**Hand-over after the customer visit**

The customer is a home-appliance brand that sells only through its own web shop. It wants a robot vacuum that finds its way by laser, also mops hard floors, and returns to a charging dock. Its buyers have flats with hard floors, thin rugs and pets. Most returns today come from brushes jammed with hair and from goods that arrive broken.

**Volume:** 100,000 a year. **Factory cost:** aim for 85 euros with dock.

**Needs**
- Pass and turn between chair legs 390 mm apart, and run under furniture with 105 mm of clearance.
- Robot and empty dock together at most 4 kg.
- 400 ml of dust and 350 ml of water.
- 2,000 Pa of suction at full power.
- 100 minutes on a charge at an average draw of 22 W. The service centres handle 14.4 V lithium packs, so keep that voltage.
- At least 0.25 m/s on a clear floor.
- Cross door sills 20 mm high.
- The main brush must come out for cleaning without tools.
- Dock footprint at most 170 mm wide and 160 mm deep, since it stands in hallways.
- Survive a 0.8 m drop in its retail box, which is also the parcel.
- Household vacuum cleaner safety to IEC 60335-2-2.

**Must work with:** the customer's stock adapter, 19 V and 0.8 A, with a straight 5.5 x 2.1 mm plug.

**Surroundings:** indoors, with dust, hair, grit and spilt mop water.

**Our side:** we mould and assemble small appliances. We have no paint shop and no two-shot presses, and the line assembles by hand, so every extra module costs labour.

The designer's answer:

## What the brief comes to in numbers

- **Energy:** 22 W x 1.67 h = 36.7 Wh, or 2.55 Ah at 14.4 V. Four 2.6 Ah cells of size 18650 in series would hold 37.4 Wh, which leaves no reserve, so the pack has 3.5 Ah cells of that size: 50.4 Wh.
- **Push:** the brush presses on the floor with 4 N and the mop with 3 N. At a friction of 0.6 they drag with 4.2 N. Rolling adds about 1.6 N (5% of 32 N). That is 5.8 N, or 0.10 N·m at each 34 mm wheel radius.
- **Sill:** the body's floor runs 8.3 mm up, so a 20 mm sill lifts it by 11.7 mm. The wheels must follow.
- **Parcel:** I assume 60 g inside the box. Heavy parts need screws, not clips.

## Layout for narrow gaps

| Choice | Taken | Alternative | Why it loses |
|---|---|---|---|
| Plan | round, 342 mm | flat front, same width | its corners sweep 484 mm as it turns; to sweep 390 mm it shrinks to 276 mm wide |
| Wheels | sprung arms, 28 mm of drop | fixed | hang 11.7 mm clear on a sill |
| Wheel gearing, 64:1 | three stages of 4:1 | two of 8:1 | gears of 61.6 mm pitch diameter end under 3 mm above the floor, before any case |
| Dust and water | one module, out at the rear | two modules | a second latch, opening and set of walls to pay for |
| Dock | short ramp that lifts only the caster | tray under the wheels too | about 80 mm longer, so some 225 mm deep |

The wheels stand on the centre line, so the robot turns on the spot. Battery and main board lie ahead of them; bin, tank and fan lie behind. Two stacks of steel plates in front, 420 g in all, keep the centre of mass ahead of the axle: by an estimated 16 mm dry, and 3 mm with a full tank.

## Wheels that hang down to climb

The gearcase is itself the suspension arm. It swings about its motor, 57.75 mm ahead of the axle. A 14 N spring pulls a horn 32.5 mm above the pivot: 14 x 32.5 / 57.75 = 7.9 N at the tyre. Each tyre carries about 10 N, so at rest the arm lies on its stop. Driving adds 2.9 x 34 / 57.75 = 1.7 N, or 9.6 N in all, so the body may still bob. The tyres' loads must be weighed; a softer spring would cure it, but costs grip on a sill.

The wheel's dish swallows the bearing boss. The load hangs only 3.7 mm outside the middle of the near bush, which carries 10 x 26.1 / 22.4 = 12 N of the robot's weight, or 0.8 MPa on 5 x 3 mm.

| Axis | Needs | Gets |
|---|---|---|
| Wheel, each | 0.10 N·m | 0.20 rated, 0.45 peak; 5,500 / 64 = 86 rpm, or 0.31 m/s |
| Main brush | 4 N x 0.6 x 19 mm = 0.046 N·m | 0.05 rated, barely more at a guessed friction, so the motor's heat on rugs must be measured; 10,000 / 7.6 = 1,310 rpm |
| Side brush | three tufts x 0.1 N x 80 mm = 0.024 N·m | 0.03 rated; 8,000 / 48 = 166 rpm |
| Fan | 2,000 Pa | 50 mm impeller at 22,000 rpm: 58 m/s, and 0.5 x 1.2 x 58² = 2,000 Pa |

The last wheel mesh is the hardest worked. At peak torque it carries 0.45 / 0.0154 = 29 N on 4.2 mm of face. With a cautious form factor of 0.23 that is 29 / (4.2 x 0.7 x 0.23) = 43 MPa, which acetal (yield about 65 MPa) takes for short peaks.

Wheels and brushes have brushed motors, which suit the cost aim. The fan is a bought brushless unit, since brushes would wear fast at 22,000 rpm.

## Hair, dust and the air's way

The roller hangs in a deck that floats 6 mm up. Two fingertip latches free its guard, and the roller then lifts out by hand. Flanges at both ends should keep hair off the bearings, which runs on pet hair must prove.

Air passes the deck's throat, a flap, mesh, foam and a pleated filter, then the fan and the vents in the side wall. Foam seals join the modules. The dust room has about 79 cm² of floor and is 51 mm high, which gives about 400 ml. The tank has 71 cm², which gives 350 ml after its fittings. A pump wets the cloth, so no water runs while the robot is parked.

## Seeing and touching

The bought laser unit turns inside a fixed turret, behind slots 6.2 mm high between four posts. Its roof keeps furniture off the spinning head.

The bumper slides 4 mm on two pegs and can rock, so two light barriers tell left from right. Each trips after 1.4 mm. At full travel the bumper lands on buffers, not on its pegs.

## Materials and processes at 100,000 a year

| Pieces | Material | Process, and what it asks |
|---|---|---|
| Shells, bin, deck, arms, wheels, dock | ABS | injection moulding; 0.6 to 1° of draft, slides for vents and windows |
| Lid, key | ABS | polished moulds, since there is no paint shop |
| Panel and windows | PC | polished moulds, gates out of sight |
| Most gears, caster fork | acetal | moulded |
| Brush step gear and its cover, caster roller, side brush hub | PA6 | moulded |
| Brush gearcase | PA6-GF30 | moulded; the motor's face runs hot on carpet |
| Tyres, roller fins | TPE | moulded over a placed insert, which needs no two-shot press |
| Roller tube | ABS | sawn from extruded tube |
| Bumper strips; scraper | EPDM | compression moulded; cut from a profile |
| Filler plug; tube grommet | silicone | compression moulded; die cut |
| Seals, films, cloth | foam, PET, microfibre | die cut, so flat |
| Axles, caster stem | C10C steel | cold headed, knurled or grooved; the knurls are not in the model yet |
| Counterweights | S235 steel | stamped, zinc plated |
| Charging contacts | brass C260 | progressive die, nickel plated |
| Bumper leaf | 301 stainless | stamped and formed |
| Coil springs | spring steel, 304 stainless | coiled |
| Boards | FR4 | soldered |

ABS for nearly all the shells is a cost choice; PC goes only into the smoked panel and windows, and the bin's clear lid is ABS too.

## Power and leads

The battery lead has three 2 A poles each way for a 5.7 A peak. Each kind of lead has its own socket size, so none can be swapped with harm. Leads to arms and deck have slack. The dock switches 19 V to its contacts only while the robot stands on them.

## Building and mending it

The chassis takes the caster from below, and pads, cliff sensors, weights, speaker, wheel arms and deck from above. Two frames then trap the pivots of arms and deck. Side drive, fan, board, bumper and bin follow, then the complete top, held by seven screws from below. Battery, roller, guard and side brush go in last, from underneath.

The battery is behind two screws, and the side brush has one. The tank cover is welded on over the pump and the latch, so the bin is replaced whole. That saves screws and a gasket, but makes a dead pump an expensive spare.

## Check against the brief

| Target | Verdict |
|---|---|
| 390 mm gap | met: 348 mm wide over the rubber strips, and it sweeps 359 mm as it turns; the side brush reaches further, but bends |
| 105 mm high | met: 94.5 mm |
| 4 kg | 3.5 kg estimated; to be weighed |
| 400 ml, 350 ml | to be measured: about that by calculation, brim-full, with no margin |
| 2,000 Pa | to be tested; only at top speed with the inlet shut. Leaks will lower it, so the fan may need more speed |
| 100 minutes at 22 W, 14.4 V | to be tested: 50.4 Wh / 22 W = 137 minutes, or 110 once the cells have aged to 80%. The drive home and ageing need this reserve: with 2.6 Ah cells it would be 37.4 Wh / 22 W = 102 minutes, but only with new cells drained fully. The 3.5 Ah cells cost more and charge longer. The fan alone takes 22 W at full power, so not at full suction |
| 0.25 m/s | met: 0.31 m/s at the motor's rated speed |
| 20 mm sill | to be tested. The nose clears 22.5 mm and two skids start the climb. With the belly on the sill the springs give each tyre only about 6 N, but the arms trail, so the drive presses the tyres down too: they push 34 + 11.7 = 45.7 mm below the pivot and 56.6 mm behind it, which adds 0.81 N of load for each newton of push. With a full tank the robot weighs 32 + 3.4 = 35.4 N. At 4.8 N of push each tyre carries 6 + 0.81 x 4.8 = 9.9 N, and slips only at 0.6 x 9.9 = 5.9 N. The two then push with 9.6 N, while the other 15.6 N of weight drag with 9.4 N. The test must show that the tread blocks hook onto a square sill's edge, since friction alone won't lift the tyres over it; if they slip, they need deeper blocks |
| Brush out without tools | met: two finger latches, no screw |
| Dock 170 x 160 mm | met: 152 x 143 mm |
| 0.8 m drop | to be tested. Each weight stack pulls with 0.21 kg x 60 g = 124 N, or 62 N a screw. The box is still to be designed: it must keep to 60 g and back up the bin, which only a latch holds |
| IEC 60335-2-2 | to be tested, also with grit and spilt mop water; the mains stay in the adapter |
| Adapter | met: matching jack, with 64 mm of room for the straight plug; charging takes 16.8 V x 0.6 A = 10 W of 15 W |
| 85 euros | not costed, which must precede the order for moulds. Brushed motors, ABS shells, the single bin module and the plain dock serve it |

Other weak spots: with a full tank the centre of mass is only 3 mm ahead of the axle, and the mop's springs must help to carry the tail. With the deck fully up, the throat seal's top rim barely touches, so suction drops for that moment. Both stay open: the front needs more steel if the tail dips, and the seal a thicker top rim.

design.py (build123d, millimetres) builds the pieces and their assembly, and ends with product, the parts list, where each made piece names the folder of its shop programs. Part 1 of 5:

FILE: design.py
"""Robot vacuum with laser navigation and its dock. X forward, Y left, Z up; the origin is on the floor under the body's centre."""
import math
from functools import cache

from build123d import *


LEFT, RIGHT = 1, -1
SIDES = (LEFT, RIGHT)
DRAFT, TALL_DRAFT = 1, 0.6
WALL = 2
THIN_COVE, COVE, THICK_COVE = 0.8, 1, 1.2  # inside corners have a radius of half the wall
SHUT_OFF = 3  # lean of the hidden edges along which the halves of a mould shut on each other

# Body
RADIUS, HEIGHT, SKIN = 171, 94.5, 2.4
SKIRT, CEILING, ROOF, RIM_CHAMFER = 11, 71.8, 74.8, 2
HOUSING_END, HOUSING_NOSE_R = -12.5, 161.5
HOUSING_LIP_R, BUMPER_LIP_Y = 163, 164.4  # how far the walls turn in at the top of the bumper gap
LID_R, LID_TOP = 162.3, 77
LID_PEGS, HOUSING_SPRUE, PANEL_SPRUE = [(-120, 20), (20, 110), (20, -110)], (-30, 0), (127, 0)
VENT_ANGLE, VENT_STEP, VENT_COLUMNS = 124.4, 2.68, 9
VENT_LOW, VENT_RISE, VENT_ROWS = 21, 3.9, 11
VENT_WIDE, VENT_NARROW, VENT_ASPECT = 6.2, 4, 0.65

# Turret, panel and key
TURRET_X, TURRET_HALF, TURRET_FOOT, TURRET_RIM, TURRET_SEAT = 32, 40, 62, 93.5, 92.2
SCAN_LOW, SCAN_HIGH, POST_X, POST_WIDE = 78, 84.2, 18.5, 5
INSERT_HALF, INSERT_CROWN_R = 37.6, 900
PANEL_HALF, PANEL_STRETCH, PANEL_TOP = 42.5, 62.5, 76.5
KEY_X, KEY_LONG, KEY_WIDE, KEY_TOP, KEY_TRAVEL = 106, 44, 19, 76.7, 0.3
KEY_BOARD_Z, KEY_BOARD_T, SWITCH_H, KEY_PLAY, KEY_FOOT = 64, 1.2, 4.3, 0.4, 70.2
KEY_STEMS, KEY_BOARD_HOLES = [(0, 11), (0, -11)], [(0, 27), (0, -27)]

# Bumper
BUMPER_X, BUMPER_END, BUMPER_LOW, BUMPER_TOP, BUMPER_WALL, BUMPER_TRAVEL = 4.5, -3.5, 13, 74.5, 3, 4
WINDOW_Z, WINDOW_HALF, WINDOW_ARC, WINDOW_T = 45, 11.5, 17, 1.9
WINDOW_ANGLES = (-63.5, 0)
WINDOW_SPRUE = (164.6, -33)  # on a land inside one end of each window
STRIP_LOW, STRIP_HIGH, STRIP_R, STRIP_ANGLE, STRIP_ARC = 14.6, 21.4, 175, 83.5, 54
NOSE_LOW, NOSE_HALF = 22.5, 82  # the nose is raised over a 20 mm threshold
TAB_Z, GUIDE_Z, GUIDE_D, LEDGE_R, FLAG_BACK = 67.9, 70.2, 7, 156, 13.6
NOSE_GUIDE, FLANK_TAB = (150, 40), (36, 152)
BUMPER_YAW, BUFFER_Y, FLANK_WALL_Y, FLANK_WALL_X = 1.5, 56, 160.4, (-8.5, 22)  # it rocks about either peg, so a flank gives 3 mm
LEAF_X, LEAF_TOP, LEAF_T, LEAF_WIDE, LEAF_ROOT, LEAF_WING, LEAF_ANGLE, LEAF_SCREW = 162.6, 36, 0.4, 8, 8, 36.4, 5.25, 147
LEAF_TAB, LEAF_DROP, LEAF_TAB_BEND, LEAF_WING_BEND = 9, 3, 2.4, 4
LEAF_TIP = (LEAF_X + LEAF_T / 2 + LEAF_WING * math.sin(math.radians(LEAF_ANGLE)), LEAF_ROOT + LEAF_WING * math.cos(math.radians(LEAF_ANGLE)))

# Chassis
FLOOR, FLOOR_TOP, BEVEL_R, FRONT_R, BEVEL_TOP, FLANGE_R = 8.3, 10.8, 150, 162.5, 17, 168.2
TOWER_TOP = 62
SKID_Y, SKID_T, SKID_TOP, SKID_LOW = 22.5, 2.4, 22, 3.5
SKID_KNEE, SKID_TIP = (160, 12.5), (169, SKID_TOP - 1)
BULKHEAD_X, BULKHEAD_TOP, WEB_Y, WEB_T = (19, 21.8), 45, 30, 2.2
TOWERS = [(128, 78), (128, -78), (62, 64), (62, -64), (-45, 150), (-45, -150), (-88, 127)]
PILOT_TOWERS = [TOWERS[0], TOWERS[5]]
BOARD_Z, BOARD_T = 56, 1.6
BOARD_X, BOARD_OUTLINE = 106, [(-34, -86), (6, -86), (34, -52), (34, 52), (6, 86), (-34, 86)]
BOARD_HOLES = [(-26, 70), (-26, -70), (24, 50), (24, -50)]
BUMP_SENSOR_X = 135
JST = {"PH": (2, 1.9, 4.5, 6, 8, 1.2, 2), "ZH": (1.5, 1.5, 3.5, 4.5, 5.6, 1, 1)}  # pitch, end walls, width, height, height with the plug, wire, amperes a pole
SOCKETS = {  # series, ways, place on the board and turn; only a left and a right lead with the same pins share a size
    "battery": ("PH", 7, -29, 48, 90), "fan": ("PH", 4, -29, -47, 90), "laser": ("PH", 6, -29, -15, 90), "main brush": ("PH", 2, -29, 60.5, 90), "charge": ("PH", 3, 29, 21, 90),
    "left cliff": ("PH", 5, 12, 66, 90), "right cliff": ("PH", 5, 12, -66, 90), "left wheel": ("PH", 8, -11, 81, 0), "right wheel": ("PH", 8, -11, -81, 0),
    "speaker": ("ZH", 2, -19, 62, 90), "pump": ("ZH", 3, -19, 52.5, 90), "side brush": ("ZH", 4, 5, -78.5, 0), "keys": ("ZH", 5, -22, 10, 90), "receivers": ("ZH", 6, 29, -14, 90),
}
BATTERY_X, BATTERY_Y, BATTERY_LONG, BATTERY_SQUARE = 68.5, -5, 70, 37
BAY_HALF, BAY_TOP, HATCH_HALF, HATCH_SEAT, HATCH_SCREW_Y, BATTERY_LEAD = 41, 48.4, 53, 13.2, 47.5, (BATTERY_X, 36.5)
PAD_X, PAD_Y, PAD_SIZE, PAD_T, PAD_Z, PAD_SEAT, PAD_SCREW = 112, 46, 18, 0.5, 8, 18, 14.5
CLIFF_R, CLIFF_ANGLES, CLIFF_EAR, CLIFF_SEAT = 152, (15, 84, -15, -84), 14.5, 22
EYE_Z, EYE_EAR, EYE_PIN, RECEIVER_X, RECEIVER_Y, WALL_EYE_R, WALL_EYE_ANGLE = 40, 9, 2, 154, 13, 152, -55.5
SPEAKER, SPEAKER_D = (38, 82), 28
WEIGHT_T, WEIGHT_PLATES, WEIGHT_HOLE_D, WEIGHT_POSTS = 4, 5, 6.8, [(105, 73), (97, 94)]
WEIGHT_PROUD = 1.3  # a stack stands above its bosses, so that the washers clamp the thinnest plates too
NOSE_WEIGHT = (5, -86.5)  # the second stack, on the caster's well
WEIGHT_OUTLINE = [(87, 61, 3), (121, 61, 3), (121, 85, 3), (93, 115, 3), (87, 115, 3)]

# Screws
BOSS_D, PILOT_D, CLEAR_D = 5.8, 2.35, 3.3  # for 2.9 thread-forming screws
SMALL_BOSS_D, SMALL_PILOT_D, SMALL_CLEAR_D = 4.6, 1.78, 2.5  # for 2.2 thread-forming screws

# Caster
CASTER_X, CASTER_TRAIL, CASTER_R, CASTER_WIDE, CASTER_GAP = 132, 6, 9.5, 15.6, 0.4
CASTER_WELL_D, CASTER_SEAT, SLEEVE_TOP, STEM_D, FORK_D, FORK_UNDER = 41, 27, 40, 4, 37, 21.5

# Gears: 20 degree involute; each small pinion is shifted out, its wheel in
PINION_TEETH, SHIFT, BACKLASH, PIN_D, PIN_PLAY, PRESS = 11, 0.35, 0.07, 2, 0.2, 0.02
SHAFT_FLAT = 0.3  # the motors' shafts are D-cut
PIN_FLOOR, SECOND_PIN_Z, SIDE_PIN_Z = 0.65, 2, -1.4  # each pin is pressed down to the floor of its hole in the case
PIN_ROOM, LEAD_IN = 0.7, 0.3  # the hole in the cover takes the longest pin of ISO 2338

# Wheel modules
WHEEL_R, WHEEL_WIDE, WHEEL_Y, RIM_R, TREAD_BLOCKS = 34, 16, 112, 30, 22
DRIVE_MODULE, DRIVE_TEETH, DRIVE_FACE, DRIVE_PINION_FACE, DRIVE_STEP = 0.7, 44, 3.5, 5, 4.3
DRIVE_CENTRES = DRIVE_MODULE * (PINION_TEETH + DRIVE_TEETH) / 2
ARM = 3 * DRIVE_CENTRES
ARM_DROP, CASE_Y, CASE_R, CASE_NOSE_R, CASE_DEEP, COVER_T, FIRST_GEAR_Z = 29, 121, 18.5, 13, 15.6, 1.8, 2.4
CASE_SCREWS = [(-k * DRIVE_CENTRES, y) for k in (1.5, 2.5) for y in (16.1, -16.1)]
COLLAR_D, TRUNNION_D, AXLE_D, AXLE_END_D, BUSH_D, BUSH_LONG, AXLE_BOSS = 31.5, 8, 5, 4.6, 8, 3, 6.8
MOTOR_D, MOTOR_SHAFT, MOTOR_HOLES, WHEEL_MOTOR_LONG = 27.7, 2.3, [(0, 8), (0, -8)], 32.6
WELL_BACK, WELL_FRONT, WELL_IN, WELL_OUT, FRAME_ROOF, ARCH_R = -39, 77, 100, 143.3, 56.5, 37.4
FRAME_SCREWS, FRAME_EAR = [(-25, 147.6), (45, 147.6), (79.5, 96)], 3.2
HORN_T, HORN_TOP, SPRING_Y, SPRING_Z, SPRING_BACK, WHEEL_SPRING_D, WHEEL_SPRING_WIRE = 4, 35.6, 128.5, 66.5, -28, 7.6, 0.8
EYE_D, EYE_BACK, EYE_NOSE, EYE_HIGH, EYE_T = 1.4, 0.9, 3.2, 5.6, 2  # the eyes that take the spring's hooks
WHEEL_SPRING_LONG = ARM - HORN_T / 2 - EYE_BACK - SPRING_BACK
DROP_SWITCH, DROP_EAR, DROP_TRAVEL, DROP_LOW = (ARM - 7, 137.2), 11, 3.6, 49.8  # so near the pivot, it lets go only as the wheel hangs out

# Brush deck
ROLLER_X, ROLLER_Z, ROLLER_R, ROLLER_HALF, TUBE_D, TUBE_WALL, FINS, FIN_TWIST, DRIVE_HEX = -16, 19, 18.98, 76, 20, 1.5, 4, 50, 6
FIN_START = (360 / FINS - FIN_TWIST) / 2
DECK_PIVOT_X, DECK_FLOAT, DECK_PIN_D, DECK_STOP = 36, 6.5, 6, (-30, 24.5)
DECK_SINK = 1.3  # degrees: the deck rides on its fins with 4 N, and can follow the floor 1.2 mm down
GUARD_BARB, GUARD_ARM_Y, GUARD_ARM_T, GUARD_ARM_TOP = 1.5, 44, 1.6, 13
IDLE_WALL, IDLE_PIN_LONG, IDLE_PIN_Z = 1.2, 12, 7.4
DECK_SPRING, PEG_D, PEG_LONG = (ROLLER_X, -62), 5.4, 7
DECK_BACK, DECK_FRONT, DECK_RIGHT, DECK_LEFT, DECK_LOW, DECK_SHOULDER, TROUGH_R = -44, 11, -94.6, 80, 4.5, 16, 22.3
THROAT_X, THROAT_HALF, THROAT_LOW, THROAT_HIGH = -48.5, 22, 28, 44
DECK_SCREWS, LATCH_Y, CAP_Y, CAP_SIZE, CAP_LONG = [(-41, 19.5), (8, 19.5)], 66, -78, 11, 8
BRUSH_TILT, BRUSH_TEETH, BRUSH_PINION_TEETH, BRUSH_OUT_TEETH, BRUSH_MOTOR_LONG, BRUSH_CASE_DEEP = 30, 42, 17, 34, 38, 11.7
BRUSH_PIN_X = DRIVE_MODULE * (BRUSH_PINION_TEETH + BRUSH_OUT_TEETH) / 2
BRUSH_MOTOR_X = BRUSH_PIN_X + DRIVE_MODULE * (PINION_TEETH + BRUSH_TEETH) / 2
BRUSH_COVER_SCREWS = [(3, -18.2), (32, -16.8), (32, 16.8)]

SIDE_HUB, SIDE_TURN, TUFTS, TUFT_R, TUFT_ANGLE = (97, -106), 75, 3, 80, -105
TUFT_ROOT, TUFT_DROOP = (13, 5.65), 7
SIDE_MODULE, SIDE_TEETH, SIDE_FACE, SIDE_PINION_FACE, SIDE_STEP = 0.5, 40, 2.5, 3.7, 3
SIDE_CENTRES = SIDE_MODULE * (PINION_TEETH + SIDE_TEETH) / 2
SIDE_Z, SIDE_CASE_R, SIDE_CASE_DEEP, SIDE_SHAFT_D, SIDE_HEX, SIDE_GEAR_Z = 17, 13, 12, 7, 5, 2.1
SIDE_BUSH_D, SIDE_BUSH_LONG, SIDE_BUSH_Z = 9, 5, -4.7
SIDE_SCREWS, SIDE_MOTOR_HOLES, SIDE_MOTOR_D, SIDE_MOTOR_LONG = [(14, 17.5), (10, -17.5), (40, 17.5)], [(0, 8.5), (0, -8.5)], 24.4, 18.5

# Fan
FAN, FAN_R, FAN_Z, FAN_INLET_D = (-71, -111), 28.5, 40, 26
IMPELLER_R, FAN_RPM = 25, 22000  # the top speed, with the inlet shut
FAN_EARS = [(-23.5, 21), (-23.5, -22.5), (23.5, -23.5)]
DUCT_BACK, DUCT_FRONT, DUCT_IN, DUCT_OUT, DUCT_FOOT, DUCT_TOP = -100.3, -54, -82, -127.5, 19.6, 38
PORT_IN, PORT_OUT, PORT_LOW, PORT_HIGH = -88, -120, 20, 34

# Foam seals: opening, rim and thickness. Each is squeezed 25 to 37%, wherever the bin stands in its latch's play
THROAT_SEAL = 2 * THROAT_HALF, THROAT_HIGH - THROAT_LOW, (8, 12.5), 8  # its tall rims cover the bin's inlet over the deck's whole float
INLET_HIGH, INLET_CHAMFER = 50, 1
INLET_Z = (THROAT_LOW + INLET_HIGH) / 2
GLIDE_TAPE = 2 * (THROAT_HALF + INLET_CHAMFER), INLET_HIGH - THROAT_LOW + 2 * INLET_CHAMFER, (8, 12), 0.13
PORT_SEAL = PORT_IN - PORT_OUT, PORT_HIGH - PORT_LOW, (4.5, 4.5), 4.2
FAN_SEAL = FAN_INLET_D + 1, FAN_INLET_D + 14, 3

# Laser unit
LASER_EARS = [(x, y) for x in (35.5, -35.5) for y in (35.5, -35.5)]
LASER_MOTOR_Y, HEAD_R, BELT_Z, BELT_D, BELT_R, PULLEY_R = -52, 31, 65, 1.4, 30, 5

BIN_WING, BIN_NOSE, BIN_RIGHT, BIN_LEFT, BIN_FLOOR, BIN_SEAM, BIN_TOP, BIN_TRAVEL = -103, -54, -78, 116, 13, 64.3, 66.3, 120
BIN_WALL, PARTITION_Y, LATCH_BAY_X, LATCH_BAY_Y, COVER_R, BIN_ROOM_R = 2, 39.5, -137.4, 25.3, 169.2, RADIUS - 3.2
WELD_DEEP, WELD_T, SILL_GAP = 2.5, 1.4, 0.7
ROOM_CORNER, BIN_ROUND = 1.8, 1.5  # the rooms' corners at the seam, and the lower edges that run in the bay
NOTCH_HALF, NOTCH_TOP, NOTCH_X = 28, 15.3, -150
LATCH_HALF, LATCH_LOW, LATCH_LEDGE, LATCH_PIVOT, LATCH_TURN, LATCH_SPRING_Z = 17.8, 32.4, 47, (-143, 62.6), 7, 39.5
LATCH_SPRING_D, LATCH_SPRING_WIRE, LATCH_SPRING_FROM, LATCH_SPRING_TO, LATCH_TOOTH_X = 7.5, 0.6, -168, -137.7, -167.5
DECK_SEAT = CEILING - (LATCH_SPRING_TO - LATCH_SPRING_FROM)  # the deck's spring is the latch's
LID_SEAL_T, LID_SEAT = 1.5, BIN_SEAM - 1
FILTER_NOSE, FILTER_Y, FILTER_TOP, MESH_T, FOAM_T, PLEAT_T = -57.2, -54.8, LID_SEAT - 1.8, 1.2, 3, 10
FILTER_HIGH, CLEAN_Y, FILTER_LAND_X, FILTER_HOOK_WIDE = FILTER_TOP - BIN_FLOOR, FILTER_Y - MESH_T - FOAM_T - PLEAT_T, -149, 9.5
MESH_LONG, FOAM_LONG, PLEAT_LONG, PLEAT_PITCH = 100, 101, 95, 1.3  # mesh and foam are too long for the clean side of the slot
HINGE_Y, HINGE_Z, HINGE_D, HINGE_X, HINGE_ARM, BIN_LID_OPEN = PARTITION_Y + 8.5, 63.5, 2.5, (-126, -66), 6, 139
HINGE_TROUGH, HINGE_FLOOR = (HINGE_Y - 3.5, HINGE_Y + 7.5), HINGE_Z - HINGE_D / 2 - 0.15
LID_CATCHES, LID_CATCH_Z, LID_TAB, LID_EAR = [(BIN_WING, -124.5), (BIN_NOSE, -62)], 52.3, 3.5, 2.8
FLAP_WIDE, FLAP_HIGH, FLAP_T, FLAP_Z, FLAP_ROOT, FLAP_OPEN = 50, 31, 0.1, 41.5, 9, 60
FILLER, FILLER_D, FILLER_TAB, FILLER_WELL, TETHER, TETHER_D = (-84, 88), 13, 22, 26, 17, 3.2
CONTACT, CONTACT_PRELOAD, TUBE_X, GROMMET, GROMMET_T = (-152, 21), 1, -158, 7, 3
POLES = [(CONTACT[0], CONTACT[1] + y) for y in (2, -2)]
PUMP_X, PUMP_SEAT, PUMP_SCREWS = -157, 24, [(-157, -21), (-147, -2)]
MOP_R, MOP_FRONT, MOP_Z, CLOTH_T, MOP_HOOK, MOP_CATCH, DRIP = 150, -70, 3.5, 3.5, (-143, 13), 18, (-142, 4)
MOP_PIVOT, MOP_LUG_Y, MOP_LUG_HALF, MOP_BAR_D, MOP_SINK, MOP_RISE = (-76, 9.7), 62, 4, 2.2, 1.2, 2.3
MOP_SPRING, MOP_SPRING_D, MOP_SPRING_WIRE, MOP_SPRING_TOP = (-141, 36), 5.5, 0.35, 15.5
HOOK_TAPE, HOOK_TAPE_SIZE = (-94, 52), (16, 70, 0.6)

# Dock, from the front edge of its ramp
DOCK_X, DOCK_LONG, DOCK_HALF, DOCK_HIGH, DOCK_CORNER, DOCK_BACK_CORNER, DOCK_LOW, DOCK_WALL = 286, 143, 76, 77, 21, 17, 1, 1.8
TOWER_X, RAMP_LOW, RAMP_SLOPE = 95, 6.5, 4
RECESS_LONG, RECESS_MOUTH, RECESS_END, RECESS_LOW, RECESS_BLEND = 77, 34, 26, 2.2, 2.5
PANE_LOW, PANE_HIGH, PANE_END, PANE_T, PANE_GATE = 21, 75.2, 114.5, 1.5, 10
CABLE_NOTCH_X, CABLE_NOTCH_WIDE, CABLE_NOTCH_HIGH = 121, 6.7, 8.5
CONTACT_X, CONTACT_TOP, CONTACT_T, CONTACT_WIDE, CONTACT_BEND, CARRIER_Z, CONTACT_TRAVEL = 31, 14.6, 0.4, 9, 1.2, 5.4, 3
CONTACT_PROFILE = [(-9.2, 6.8), (-9.2, 10), (-3, 14.4), (3.5, 14.4), (9.2, 10.9), (9.2, 6.8)]
DIMPLE_D, DIMPLE_HIGH, DIMPLES = 1, 0.3, [(x, y) for x in (-1.3, 1.3) for y in (-2, 2)]
BASE_T, DOCK_SCREWS, DOCK_TOWERS = 1.4, [(80, 58), (80, -58)], [(108, 56), (108, -56)]
DOCK_BOARD_X, DOCK_BOARD_Z, DOCK_BOARD_HOLES, JACK = 114, 42, [(-5, 34), (-5, -34)], (126.5, 14, 8)
BEAM_X, BEAM_PITCH, BEAM_SLIT, BEAM_HALF, POCKET_HALF, POCKET_HIGH = 10, 7, 2, 26, 9, 15
DOCK_SOCKETS = {"jack": ("PH", 2, 9, 16, 90), "contacts": ("PH", 3, 9, -15, 90)}
DOCK_FEET = [(14, 58), (14, -58), (102, 38), (102, -38)]
DOCK_SPRING_D, DOCK_SPRING_WIRE, DOCK_SPRING_TOP = 5, 0.4, 12.2


# Sketches and features that many pieces share

def slope(degrees):
    return math.tan(math.radians(degrees))


def polar(r, degrees):
    return r * math.cos(math.radians(degrees)), r * math.sin(math.radians(degrees))


def paired(*places):
    """Each place on the left and on the right."""
    return [(x, side * y) for side in SIDES for x, y in places]


def shifted(places, dx, dy=0):
    return [(x + dx, y + dy) for x, y in places]


def in_plan(frame, places):
    return [tuple((frame * Pos(x, y)).position)[:2] for x, y in places]


def skin(z):
    """Radius of the drafted outside wall."""
    return RADIUS - (z - SKIRT) * slope(TALL_DRAFT)


def front_wall(z):
    """Outer radius of the chassis behind the bumper."""
    return FRONT_R + 0.1 - (z - FLOOR) * slope(TALL_DRAFT)


def poly(*corners):
    """A polygon; a third number rounds that corner."""
    with BuildSketch() as sketch:
        turn = sum(a[0] * b[1] - b[0] * a[1] for a, b in zip(corners, corners[1:] + corners[:1]))
        Polygon(*[c[:2] for c in corners][::1 if turn > 0 else -1], align=None)
        for x, y, r in (c for c in corners if len(c) == 3 and c[2]):
            fillet(sketch.vertices().sort_by_distance((x, y, 0))[0], r)
    return sketch.sketch


def rect(x0, x1, y0, y1, r=0):
    return poly((x0, y0, r), (x1, y0, r), (x1, y1, r), (x0, y1, r))


def oblong(long, wide, r=0, at=(0, 0)):
    return rect(at[0] - long / 2, at[0] + long / 2, at[1] - wide / 2, at[1] + wide / 2, r)


def discs(d, *places):
    with BuildSketch() as sketch:
        with Locations(*(places or [(0, 0)])):
            Circle(d / 2)
    return sketch.sketch


def slot(a, b, d):
    with BuildSketch() as sketch:
        SlotCenterPoint(((a[0] + b[0]) / 2, (a[1] + b[1]) / 2), b, d)
    return sketch.sketch


def hexagon(across):
    with BuildSketch() as sketch:
        RegularPolygon(across / 2, 6, major_radius=False)
    return sketch.sketch


def hull(*circles):
    """The outline round circles (x, r) that stand in a row along X."""
    with BuildSketch() as sketch:
        with BuildLine():
            last = (circles[0][0] - circles[0][1], 0), 180
            for (xa, ra), (xb, rb) in zip(circles, circles[1:] + (circles[-1],)):
                angle = math.degrees(math.acos((ra - rb) / (xb - xa))) if xb > xa else 0
                dx, dy = polar(ra, angle)
                RadiusArc(last[0], (xa + dx, dy), ra)
                if angle:
                    last = (xb + polar(rb, angle)[0], polar(rb, angle)[1]), angle
                    Line((xa + dx, dy), last[0])
            mirror(about=Plane.XZ)
        make_face()
    return sketch.sketch


def squircle(half, stretch=0):
    """The turret's rounded square: bowed sides and round corners; stretch draws it out along X."""
    bow, corner, reach = half + 60, half - 17.5, 60
    c = (math.sqrt(2 * (bow - corner) ** 2 - reach ** 2) - reach) / 2
    a, b = c + corner * (c + reach) / (bow - corner), c + corner * c / (bow - corner)
    with BuildSketch() as sketch:
        with BuildLine():
            for x, way in ((stretch, 1), (0, -1)):
                RadiusArc((x + way * half, 0), (x + way * a, b), -way * bow)
                RadiusArc((x + way * a, b), (x + way * b, a), -way * corner)
                RadiusArc((x + way * b, a), (x, half), -way * bow)
            if stretch:
                Line((0, half), (stretch, half))
            mirror(about=Plane.XZ)
        make_face()
    return sketch.sketch


def band(points, thickness, radius):
    """The section of a bent strip round its middle line, with that inside radius."""
    with BuildSketch() as sketch:
        with BuildLine():
            FilletPolyline(*points, radius=radius + thickness / 2)
        trace(line_width=thickness)
    return sketch.sketch


def pad(sketch, a, b, draft=DRAFT, plane=Plane.XY, mode=Mode.ADD):
    """Extrudes a sketch from level a to level b of the plane; it narrows towards b by the draft."""
    solids = extrude(sketch.faces(), abs(b - a), taper=draft, mode=Mode.PRIVATE).solids()
    solids = [solid if (solid.center().Z > 0) == (b > a) else solid.mirror(Plane.XY) for solid in solids]
    add([plane.offset(a).location * solid for solid in solids], mode=mode)


def cut(sketch, a, b, draft=DRAFT, plane=Plane.XY):
    pad(sketch, a, b, draft, plane, Mode.SUBTRACT)


def capped(sketch, a, b, r=COVE, draft=DRAFT, plane=Plane.XY, mode=Mode.ADD):
    """A pad with a rounded edge at b; as a cut, it leaves that radius round the pocket's floor."""
    with BuildPart() as body:
        pad(sketch, a, b, draft)
        fillet(body.edges().group_by(Axis.Z)[-1 if b > a else 0], r)
    add(plane.location * body.part, mode=mode)


def footed(sketch, a, floor, b, r=COVE, draft=DRAFT, plane=Plane.XY):
    """A pad with a radius round its root, where it leaves a floor at that level. The radius runs out just inside the floor."""
    way, solids = math.copysign(1, b - floor), []
    root = floor - 0.02 * way
    for face in sketch.faces():
        with BuildPart() as body:
            pad(Face(face.outer_wire().offset_2d(r + 0.1, Kind.INTERSECTION)), root - 0.5 * way, root, 0)
            pad(face, root if a == floor else a, b, draft)
            fillet(next(f for f in body.faces().filter_by_position(Axis.Z, root - 0.01, root + 0.01) if f.inner_wires()).inner_wires()[0].edges(), r)
        solids.append(plane.location * body.part)
    add(solids)


def turned(*profile, arc=360, start=0, at=(0, 0), mode=Mode.ADD):
    """Revolves a profile of (radius, z) about an upright axis."""
    section = Pos(*at) * Rot(0, 0, start) * Plane.XZ.location * poly(*profile)
    revolve(section.faces(), Axis((*at, 0), (0, 0, 1)), arc, mode=mode)


def posts(d, places, root, top, floor=None):
    """With the level of a floor, each has a radius where it stands on it."""
    if floor is None:
        pad(discs(d, *places), root, top)
    else:
        footed(discs(d, *places), root, floor, top)


def bosses(places, root, top, small=False, deep=None, floor=None):
    """Screw bosses from root to top, with cored pilots."""
    d, pilot = (SMALL_BOSS_D, SMALL_PILOT_D) if small else (BOSS_D, PILOT_D)
    way = math.copysign(1, top - root)
    posts(d + 2 * abs(top - root) * slope(DRAFT), places, root, top, floor)
    cut(discs(pilot, *places), top, top - way * (deep or abs(top - root)), TALL_DRAFT)


def towers(places, root, top, bore_top, bore=6.4, floor=None):
    """Tall hollow posts, cored from below."""
    wide = bore + 2 * (bore_top - root) * slope(DRAFT)
    posts(wide + 3.4, places, root, top, floor)
    cut(discs(wide, *places), root, bore_top)


def lead_in(d, mouth, way, *places):
    """Chamfers the mouth of a bore that runs that way along Z."""
    cut(discs(d + 2 * LEAD_IN, *places), mouth, mouth + way * (LEAD_IN + 0.1), 40)


def press_bore(d, mouth, floor, *places):
    """A deep bore for a pressed pin or bush: it is drafted, and grips over its last 2.8 mm."""
    way = math.copysign(1, floor - mouth)
    knee = floor - way * 2.8
    cut(discs(d + 2 * abs(knee - mouth) * slope(TALL_DRAFT), *places), mouth, knee, TALL_DRAFT)
    cut(discs(d, *places), knee, floor, 0)
    lead_in(d, mouth, way, *places)


def spring_peg(root, tip):
    """Takes one end of the spring that presses the brush on the floor."""
    cone = tip + math.copysign(2, root - tip)
    pad(discs(PEG_D, DECK_SPRING), root, cone)
    pad(discs(PEG_D - 2 * abs(cone - root) * slope(DRAFT), DECK_SPRING), cone, tip, 20)
    cut(discs(PEG_D - 2.8, DECK_SPRING), tip, root)


SIDE_VIEW = Plane.XZ  # sketches are (x, z); levels run along -Y
FRONT_VIEW = Plane.YZ  # sketches are (y, z); levels run along +X


def across(sketch, y0, y1, draft=0, mode=Mode.ADD):
    """Extrudes a side view from y0 to y1."""
    pad(sketch, -y0, -y1, draft, SIDE_VIEW, mode)


def teeth(module, count, shift=0):
    """A spur gear's outline, with a tooth on +X."""
    pressure, pitch = math.radians(20), module * count / 2
    base, tip, root = pitch * math.cos(pressure), pitch + module * (1 + shift), pitch - module * (1.25 - shift)
    involute = lambda r: math.tan(a := math.acos(min(base / r, 1))) - a
    half = lambda r: math.degrees((module * (math.pi / 2 + 2 * shift * math.tan(pressure)) - BACKLASH) / (2 * pitch) + involute(pitch) - involute(r))
    middle, edges = (max(base, root) + tip) / 2, []
    for angle in (360 * k / count for k in range(count)):
        rising, falling = ([polar(r, angle + way * half(r)) for r in (root, middle, tip)] for way in (-1, 1))
        edges += [Edge.make_three_point_arc(*rising), Edge.make_line(rising[2], falling[2]), Edge.make_three_point_arc(*falling[::-1]),
                  Edge.make_line(falling[0], polar(root, angle + 360 / count - half(root)))]
    return Face(Wire(edges))


def hook_taper(foot, tip, wide):
    """Seen from its barb, a hook narrows to its tip, and so does the steel under the barb."""
    half = wide / 2 - (tip - foot) * slope(SHUT_OFF)
    pad(poly((-wide / 2, foot), (wide / 2, foot), (half, tip), (-half, tip)), -6, 6, 0, FRONT_VIEW, Mode.INTERSECT)


def hook_window(foot, catch, angle=50, wide=8, deep=2.6):
    """The room under a snap hook's barb, which faces -X and catches an edge at x = -0.3. A back of 50 to 60 degrees lets go by a pull; a square one holds until a finger lifts it."""
    back = lambda x: catch - (x + 0.3) / slope(angle)
    with BuildPart() as window:
        pad(rect(-5, 0, -wide, wide), foot, catch + 3, TALL_DRAFT)
        far = (catch - foot) * slope(SHUT_OFF) - deep
        across(poly((-deep, foot), (1, foot), (1, back(1)), (far, back(far))), -wide, wide, mode=Mode.INTERSECT)
        hook_taper(foot, catch + 3, wide)
    return window.part


def hook(foot, catch, thick=1.3, barb=1.15, tab=0, wide=8):
    """With a tab, the arm runs on past its barb for a fingernail."""
    tip = catch + 3.5 + tab
    with BuildPart() as arm:
        pad(rect(-barb, thick, -wide, wide), foot, tip, TALL_DRAFT)
        hook_taper(foot, tip, wide)
        across(poly((-barb - 0.05, catch + 0.6), (0.1, catch + 3.6), (0.2, tip + 0.2), (-barb - 0.05, tip + 0.2)), -wide, wide, mode=Mode.SUBTRACT)
    return arm.part


# Where the modules stand

ARMS = [Pos(ARM, side * CASE_Y, WHEEL_R) * Rot(-90 * side, 0, 0) for side in SIDES]
BRUSH_DRIVE = Pos(ROLLER_X, DECK_LEFT, ROLLER_Z) * Rot(0, -BRUSH_TILT, 0) * Rot(-90, 0, 0)
ROLLER = BRUSH_DRIVE * Pos(0, 0, -DECK_LEFT)
SIDE_DRIVE = Pos(*SIDE_HUB, SIDE_Z) * Rot(0, 0, SIDE_TURN)
CLIFFS = [Rot(0, 0, a) * Pos(CLIFF_R, 0) * Rot(0, 0, 0 if a > 0 else 180) for a in CLIFF_ANGLES]
PADS = [Pos(PAD_X, side * PAD_Y) * Rot(0, 0, 0 if side == LEFT else 180) for side in SIDES]
RECEIVERS = [Pos(RECEIVER_X, side * RECEIVER_Y) for side in SIDES]
WALL_EYE = Rot(0, 0, WALL_EYE_ANGLE) * Pos(WALL_EYE_R, 0)
GUARD_LATCHES = [Pos(DECK_FRONT + 0.1, side * LATCH_Y) for side in SIDES]
GUARD_HOOKS = [Pos(DECK_BACK - 0.1, side * LATCH_Y) * Rot(0, 0, 180) for side in SIDES]
MOP_HOOKS = [Pos(MOP_HOOK[0], side * MOP_HOOK[1]) * Rot(0, 0, -90 * side) for side in SIDES]
DOCK = Pos(DOCK_X, 0)
CLIFF_SCREWS = [in_plan(place, [(0, CLIFF_EAR)])[0] for place in CLIFFS]
RECEIVER_SCREWS = paired((RECEIVER_X - EYE_EAR, RECEIVER_Y))
WALL_EYE_SCREWS = in_plan(WALL_EYE, [(-EYE_EAR, 0)])
PAD_SCREWS = paired((PAD_X, PAD_Y - PAD_SCREW))
HATCH_SCREWS = paired((BATTERY_X, HATCH_SCREW_Y))
WEIGHT_STACKS = [(0, 0, FLOOR_TOP), (*NOSE_WEIGHT, CASTER_SEAT + WALL)]
LID_HOOKS = [Pos(x + 1, y) * Rot(180, 0, 0) for x, y in LID_CATCHES]
FILTER_HOOKS = [Pos(BIN_WING - 3.2, y) * Rot(0, 180, 0) for y in (PORT_IN - 7, PORT_OUT + 7)]
EYES = [*RECEIVERS, WALL_EYE]


def on_brush_drive(x, z):
    """A place of the side view, in the brush gearcase's own frame."""
    return tuple((BRUSH_DRIVE.inverse() * Pos(x, DECK_LEFT, z)).position)[:2]


# Housing, lid and turret

def drum(inset, low=SKIRT, high=ROOF):
    """The drafted body of the robot, that far inside its skin."""
    with BuildPart() as body:
        turned((0, low), (skin(low) - inset, low), (skin(high) - inset, high), (0, high))
    return body.part


def vent_holes(side):
    """Staggered diamonds that shrink towards the front."""
    # The holes run sideways, along their slide
    with BuildPart() as holes:
        for k in range(2 * VENT_COLUMNS):
            step = k / 2
            x, y = polar(RADIUS, VENT_ANGLE - step * VENT_STEP)
            half = (VENT_WIDE + (VENT_NARROW - VENT_WIDE) * step / VENT_COLUMNS) / 2
            wide, high = half * y / RADIUS, half * VENT_ASPECT
            levels = [VENT_LOW + row * VENT_RISE for row in range(1 - k % 2, VENT_ROWS, 2)]
            across(Sketch([poly((x - wide, z), (x, z - high), (x + wide, z), (x, z + high)).face() for z in levels]), side * (y + 2), side * (y - 6), DRAFT)
    return holes.part


def bin_mouth():
    with BuildPart() as mouth:
        pad(rect(-190, BIN_WING + 0.6, -190, 190), SKIRT - 1, BIN_TOP + 0.5, TALL_DRAFT)
    return mouth.part


def housing_mouth():
    """The room under the ceiling, between the wall's two turned-in ends."""
    with BuildPart() as mouth:
        turned((0, CEILING), (HOUSING_LIP_R, CEILING), (HOUSING_LIP_R + (CEILING - FLOOR) * slope(SHUT_OFF), FLOOR), (0, FLOOR))
    return mouth.part


def make_housing():
    with BuildPart() as housing:
        shoulder = ROOF - RIM_CHAMFER
        turned((0, ROOF), (LID_R, ROOF), (LID_R + 0.2, ROOF - 0.7), (LID_R + 1.3, ROOF - 0.7), (LID_R + 1.5, ROOF), (skin(shoulder) - RIM_CHAMFER, ROOF),
               (skin(shoulder), shoulder), (RADIUS, SKIRT), (RADIUS - SKIN, SKIRT), (skin(CEILING) - SKIN, CEILING, THICK_COVE), (0, CEILING))
        for side in SIDES:  # the wall turns in at the bumper gap
            pad(rect(HOUSING_END - 3, 0, side * LEDGE_R, side * (RADIUS - 1.6)), CEILING, SKIRT, TALL_DRAFT)
        add(housing_mouth(), mode=Mode.SUBTRACT)
        fillet([edge for edge in housing.edges() if edge.length > 40 and abs(edge.center().X - HOUSING_END + 3) < 0.5 and abs(edge.center().Y) > RADIUS - 4], COVE)
        cut(rect(HOUSING_END - 0.7, 190, -190, 190), ROOF + 1, SKIRT - 1, TALL_DRAFT)
        fillet([edge for edge in housing.edges() if edge.center().X > HOUSING_END - 1 and abs(edge.center().Y) > RADIUS - 1.4 and edge.length > 40], 1.2)
        turned((0, ROOF), (HOUSING_NOSE_R - 0.2, ROOF), (HOUSING_NOSE_R, CEILING), (HOUSING_NOSE_R, GUIDE_Z), (HOUSING_NOSE_R - WALL, GUIDE_Z), (HOUSING_NOSE_R - WALL, CEILING), (0, CEILING))
        add(bin_mouth(), mode=Mode.SUBTRACT)
        for y in (-50, 66):  # ribs that hold the bin down
            footed(rect(-148, BIN_NOSE - 4, y - 0.8, y + 0.8), CEILING, CEILING, BIN_TOP + 0.2, THIN_COVE)
        for x in (-45, -26):  # stiffening ribs
            footed(rect(x - 0.7, x + 0.7, -78, 94), CEILING, CEILING, CEILING - 4, THIN_COVE)
        for side in SIDES:  # a rib stiffens the wall beside each vent
            pad(Rot(0, 0, side * (VENT_ANGLE - VENT_COLUMNS * VENT_STEP - 1)) * oblong(3, 2.6, at=(RADIUS - SKIN - 1, 0)), CEILING, VENT_LOW + 2, TALL_DRAFT)
        spring_peg(CEILING, CEILING - PEG_LONG)
        bosses(TOWERS, CEILING, TOWER_TOP, floor=CEILING)
        bosses(shifted(LASER_EARS, TURRET_X), CEILING, TURRET_FOOT + WALL, deep=9.2)
        bosses(shifted(KEY_BOARD_HOLES, KEY_X), CEILING, KEY_BOARD_Z + KEY_BOARD_T, small=True)
        guides = paired(NOSE_GUIDE)  # their cones draw the bumper in against its spring as the top goes on
        pad(discs(GUIDE_D + 2 * (CEILING - TAB_Z) * slope(DRAFT), *guides), CEILING, TAB_Z)
        pad(discs(GUIDE_D, *guides), TAB_Z, TAB_Z - 3, 26)
        cut(discs(2.8, *guides), TAB_Z - 3, CEILING)
        cut(Pos(TURRET_X, 0) * squircle(TURRET_HALF + 0.1), CEILING, ROOF, 0)
        cut(slot((KEY_X, (KEY_WIDE - KEY_LONG) / 2), (KEY_X, (KEY_LONG - KEY_WIDE) / 2), KEY_WIDE + 0.6), CEILING, ROOF, 0)
        cut(discs(4.3, *LID_PEGS), CEILING, ROOF, 0)
        cut(discs(10, PANEL_SPRUE), ROOF, ROOF - 0.8, 60)  # clears the scar of the panel's sprue
        for side in SIDES:
            add(vent_holes(side), mode=Mode.SUBTRACT)
    return housing.part


def make_lid():
    with BuildPart() as lid:
        turned((0, ROOF), (LID_R, ROOF), (LID_R, LID_TOP - 1.2), (LID_R - 2, LID_TOP), (0, LID_TOP))
        opening = Pos(TURRET_X, 0) * squircle(PANEL_HALF + 0.15, PANEL_STRETCH)
        cut(opening, ROOF, LID_TOP, 0)
        cut(Pos(TURRET_X, 0) * squircle(PANEL_HALF + 1.6, PANEL_STRETCH), LID_TOP, LID_TOP - 1, 58)
        pad(discs(4, *LID_PEGS), ROOF, ROOF - 2, 5)
        cut(discs(2, *LID_PEGS), ROOF - 2, ROOF, 5)
        cut(discs(10, HOUSING_SPRUE), ROOF, ROOF + 0.6, 60)  # clears the scar of the housing's sprue
    return lid.part


def make_panel():
    with BuildPart() as panel:
        pad(squircle(PANEL_HALF, PANEL_STRETCH), ROOF, PANEL_TOP, 0)
        chamfer(panel.edges().group_by(Axis.Z)[-1], 0.4)
        cut(squircle(TURRET_HALF + 0.1), ROOF, PANEL_TOP, 0)
        x = KEY_X - TURRET_X
        cut(slot((x, (KEY_WIDE - KEY_LONG) / 2), (x, (KEY_LONG - KEY_WIDE) / 2), KEY_WIDE + 0.6), ROOF, PANEL_TOP, 0)
    return panel.part


def make_key():
    with BuildPart() as key:
        ends = (0, (KEY_WIDE - KEY_LONG) / 2), (0, (KEY_LONG - KEY_WIDE) / 2)
        pad(slot(*ends, KEY_WIDE), CEILING - KEY_PLAY, KEY_TOP)
        fillet(key.edges().group_by(Axis.Z)[-1], 0.4)
        pad(slot(*ends, KEY_WIDE + 3), KEY_FOOT, CEILING - KEY_PLAY, 0)  # the key rests on its switches, clear of the housing
        capped(slot(*ends, KEY_WIDE - 3), KEY_FOOT, KEY_TOP - 1.6, THIN_COVE, mode=Mode.SUBTRACT)
        pad(discs(2.6, *KEY_STEMS), KEY_TOP - 1.6, KEY_BOARD_Z + KEY_BOARD_T + SWITCH_H)
    return key.part


def turret_room():
    with BuildPart() as room:
        capped(squircle(TURRET_HALF - WALL), TURRET_FOOT, TURRET_SEAT - 1.8)
    return room.part


def belt_gate():
    with BuildPart() as gate:
        pad(rect(-21, 21, -50, -30), TURRET_FOOT - 1, BELT_Z + 3, SHUT_OFF)
    return gate.part


def make_turret():
    with BuildPart() as turret:
        pad(squircle(TURRET_HALF), TURRET_FOOT, TURRET_RIM)
        chamfer(turret.edges().group_by(Axis.Z)[-1], 0.6)
        for x, y in LASER_EARS:
            pad(slot((x * 0.8, y * 0.8), (x, y), 9), TURRET_FOOT, TURRET_FOOT + WALL, 0)
        add([turret_room(), belt_gate()], mode=Mode.SUBTRACT)
        cut(squircle(INSERT_HALF + 0.15), TURRET_RIM, TURRET_SEAT, 0)
        cut(discs(8), TURRET_SEAT, TURRET_SEAT - 0.6, 60)  # clears the scar of the insert's sprue
        cut(discs(CLEAR_D, *LASER_EARS), TURRET_FOOT, TURRET_FOOT + WALL, 0)
        for way in SIDES:  # four scanning slots between the posts
            post, lean = way * (POST_X + POST_WIDE), (42 - POST_X - POST_WIDE) * slope(DRAFT)
            across(poly((post, SCAN_LOW + lean, 1.2), (way * 42, SCAN_LOW), (way * 42, SCAN_HIGH), (post, SCAN_HIGH - lean, 1.2)), -42, 42, mode=Mode.SUBTRACT)
            cut(rect(-POST_X, POST_X, SCAN_LOW, SCAN_HIGH, 1.2), way * 42, way * 33, DRAFT, SIDE_VIEW)
    return turret.part


def make_turret_insert():
    with BuildPart() as insert:
        pad(squircle(INSERT_HALF), TURRET_SEAT, HEIGHT + 1, 0)
        with BuildSketch(Plane.XZ):
            with BuildLine():
                crown = RadiusArc((0, HEIGHT), (50, HEIGHT - INSERT_CROWN_R + math.sqrt(INSERT_CROWN_R ** 2 - 50 ** 2)), INSERT_CROWN_R)
                Polyline(crown @ 1, (50, TURRET_SEAT - 1), (0, TURRET_SEAT - 1), crown @ 0)
            make_face()
        revolve(axis=Axis.Z, mode=Mode.INTERSECT)
        pad(squircle(INSERT_HALF + TURRET_RIM - 0.5 - TURRET_SEAT), TURRET_SEAT, HEIGHT + 1, 45, mode=Mode.INTERSECT)  # the bright bevel round its crown
    return insert.part


# Bumper

def window_band(gap, proud):
    """A window with its round ends, gap smaller than its recess; its edges lean in."""
    half, lean, end_angle = WINDOW_HALF - gap, 16, WINDOW_ARC / 2
    with BuildPart() as window:
        outer, inner = RADIUS + 1, RADIUS - 4
        turned((outer, WINDOW_Z - half), (outer, WINDOW_Z + half), (inner, WINDOW_Z + half - 5 * slope(lean)), (inner, WINDOW_Z - half + 5 * slope(lean)), arc=WINDOW_ARC, start=-end_angle)
        for side in SIDES:
            end = Rot(0, 0, side * end_angle) * Pos(0, 0, WINDOW_Z) * Plane.XZ.location * poly((inner, 0), (outer, 0), (outer, half), (inner, half - 5 * slope(lean)))
            revolve(end.faces(), Axis((0, 0, WINDOW_Z), (*polar(-side, side * end_angle), 0)), 180)
        add(drum(WINDOW_T), mode=Mode.SUBTRACT)
        if not proud:
            add(drum(0), mode=Mode.INTERSECT)
    return window.part


def nose_notch():
    with BuildPart() as notch:
        pad(poly((-NOSE_HALF - 0.6, BUMPER_LOW - 1), (NOSE_HALF + 0.6, BUMPER_LOW - 1), (NOSE_HALF - 5.5, NOSE_LOW), (5.5 - NOSE_HALF, NOSE_LOW)), 130, 200, 0, FRONT_VIEW)
    return notch.part


def bumper_mouth():
    """The room under the ledge, between the two turned-in ends."""
    foot = BUMPER_LIP_Y + (TAB_Z - FLOOR) * slope(SHUT_OFF)
    with BuildPart() as mouth:
        pad(poly((-foot, FLOOR), (foot, FLOOR), (BUMPER_LIP_Y, TAB_Z), (-BUMPER_LIP_Y, TAB_Z)), -30, BUMPER_END + 4, 0, FRONT_VIEW)
    return mouth.part


def make_bumper():
    """Slides back 4 mm on two pegs. A knock on one side rocks it about the other side's peg, and only the near flag breaks its beam."""
    with BuildPart() as bumper:
        shoulder, tab_top = BUMPER_TOP - 1.8, TAB_Z + WALL
        for side in SIDES:  # buffers that land on the chassis at full travel, so that no blow reaches the pegs
            pad(rect(140, 175, side * BUFFER_Y - 1.1, side * BUFFER_Y + 1.1), TAB_Z, BUMPER_LOW, TALL_DRAFT)
        turned((0, FLOOR), (front_wall(FLOOR), FLOOR), (front_wall(GUIDE_Z), GUIDE_Z), (0, GUIDE_Z), at=(BUMPER_TRAVEL - BUMPER_X, 0), mode=Mode.SUBTRACT)
        for side in SIDES:  # tabs that ride between chassis and housing, and the turned-in ends, which stop the rocking
            (x, y), flank = shifted([NOSE_GUIDE, FLANK_TAB], -BUMPER_X)
            pad(rect(x - FLAG_BACK, 175, side * (y - 7.5), side * (y + 7.5), 2), TAB_Z, tab_top, 0)
            pad(rect(x - FLAG_BACK, x - 5, side * y - 0.8, side * y + 0.8), TAB_Z, TAB_Z - 7)  # this flag breaks the light barrier after 1.4 mm
            x, y = flank
            pad(rect(x - 7, x + 11, side * (y - 6), side * 175, 2), TAB_Z, tab_top, 0)
            pad(rect(-8, BUMPER_END + 3, side * (BUMPER_LIP_Y - 1), side * 175), tab_top, BUMPER_LOW, TALL_DRAFT)
        add(bumper_mouth(), mode=Mode.SUBTRACT)
        add(drum(1), mode=Mode.INTERSECT)
        # the wall, and the ledge that slides under the lid
        turned((skin(BUMPER_LOW), BUMPER_LOW), (skin(shoulder), shoulder), (skin(shoulder) - 1.8, BUMPER_TOP), (skin(tab_top) - BUMPER_WALL + 0.1, BUMPER_TOP),
               (skin(tab_top) - BUMPER_WALL, tab_top), (LEDGE_R, tab_top), (LEDGE_R, TAB_Z), (skin(TAB_Z) - BUMPER_WALL, TAB_Z), (skin(BUMPER_LOW) - BUMPER_WALL, BUMPER_LOW))
        cut(rect(-190, BUMPER_END + 0.6, -190, 190), BUMPER_TOP + 1, BUMPER_LOW - 1, TALL_DRAFT)
        for x, y in shifted(paired(NOSE_GUIDE), 0.2 - BUMPER_X):
            cut(slot((x, y), (x + BUMPER_TRAVEL + 0.6, y), GUIDE_D + 0.5), TAB_Z, tab_top, 0)
        add([nose_notch(), *[Rot(0, 0, angle) * window_band(0, True) for angle in WINDOW_ANGLES]], mode=Mode.SUBTRACT)
        cut(rect(-23, 23, EYE_Z - 1, EYE_Z + 11, 2), 175, 160, DRAFT, FRONT_VIEW)  # openings for the sensors
        cut(rect(87, 98, EYE_Z - 1, EYE_Z + 11, 2), 150, 130, DRAFT, SIDE_VIEW)
        flank, nose = (in_plan(Rot(0, 0, angle), [WINDOW_SPRUE])[0] for angle in WINDOW_ANGLES)  # holes that clear the scars of the windows' sprues
        cut(discs(5, (nose[1], WINDOW_Z)), nose[0] + 5, nose[0] - 3, DRAFT, FRONT_VIEW)
        cut(discs(5, (flank[0], WINDOW_Z)), 5 - flank[1], -3 - flank[1], DRAFT, SIDE_VIEW)
    return bumper.part


def make_bumper_window():
    with BuildPart() as window:
        add(window_band(0.15, False))
        x, y = WINDOW_SPRUE
        pad(discs(3, (y, WINDOW_Z)), x + 1.5, x, 5, FRONT_VIEW)
    return window.part


def make_bumper_strip():
    with BuildPart() as strip:
        turned((skin(STRIP_LOW), STRIP_LOW), (STRIP_R, STRIP_LOW + 0.2, 0.8), (STRIP_R, STRIP_HIGH - 0.2, 0.8), (skin(STRIP_HIGH), STRIP_HIGH), arc=STRIP_ARC, start=-STRIP_ARC / 2)
    return strip.part

def make_bumper_spring():
    """A leaf with two wings, and a tab that is screwed to the chassis."""
    with BuildPart() as leaf:
        x, (tip, reach) = LEAF_X + LEAF_T / 2, LEAF_TIP
        wings = [(tip, -reach), (x, -LEAF_ROOT), (x, LEAF_ROOT), (tip, reach)]
        pad(band(wings, LEAF_T, LEAF_WING_BEND), LEAF_TOP - LEAF_DROP - LEAF_WIDE, LEAF_TOP - LEAF_DROP, 0)
        across(band([(x, LEAF_TOP - LEAF_DROP - 0.5), (x, LEAF_TOP + LEAF_T / 2), (LEAF_SCREW - LEAF_TAB / 2, LEAF_TOP + LEAF_T / 2)], LEAF_T, LEAF_TAB_BEND), -LEAF_TAB / 2, LEAF_TAB / 2)
        cut(discs(SMALL_CLEAR_D, (LEAF_SCREW, 0)), LEAF_TOP - 1, LEAF_TOP + 1, 0)
    return leaf.part


# Chassis and what is fixed to it

def well(side, grow=0):
    """The wall round a wheel, at the height of the arm's pivot."""
    y0, y1 = side * (WELL_IN - grow), side * (WELL_OUT + grow)
    return poly((WELL_BACK - grow, y0, 3.5 + grow), (WELL_FRONT + grow, y0, 3.5 + grow), (WELL_FRONT + grow, y1, 11 + grow), (WELL_BACK - grow, y1, 6 + grow))


def pivot_seats(side):
    """Bearings of the wheel arm and the deck: half in the chassis, half in the wheel frame."""
    across(discs(COLLAR_D + 0.4, (ARM, WHEEL_R)), side * (WELL_IN - 2), side * (WELL_IN + 4), mode=Mode.SUBTRACT)
    across(discs(TRUNNION_D + 0.4, (ARM, WHEEL_R)), side * (WELL_OUT - 4), side * (WELL_OUT + 1), mode=Mode.SUBTRACT)
    across(discs(DECK_PIN_D + 0.4, (DECK_PIVOT_X, WHEEL_R)), side * (WELL_IN - 2), side * (WELL_IN + 4), mode=Mode.SUBTRACT)


def underside():
    with BuildPart() as below:
        turned((0, FLOOR), (BEVEL_R, FLOOR), (FRONT_R + 0.7, BEVEL_TOP), (300, BEVEL_TOP), (300, -30), (0, -30))
    return below.part


def bevel(r):
    """Level of the floor's top on its bevelled rim."""
    return FLOOR_TOP + (r - BEVEL_R + 0.7) * slope(33)


def floor_pan():
    with BuildPart() as pan:
        turned((0, FLOOR), (FRONT_R - 1, FLOOR), (FRONT_R - 1, bevel(FRONT_R - 1)), (BEVEL_R - 0.7, FLOOR_TOP), (0, FLOOR_TOP))
    return pan.part


def duct_outline(grow=0):
    return rect(DUCT_BACK - grow, DUCT_FRONT + grow, DUCT_IN + grow, DUCT_OUT - grow, 3 + grow)


def skids_in_plan():
    return Sketch([rect(117, 170, side * SKID_Y - SKID_T / 2, side * SKID_Y + SKID_T / 2).face() for side in SIDES])
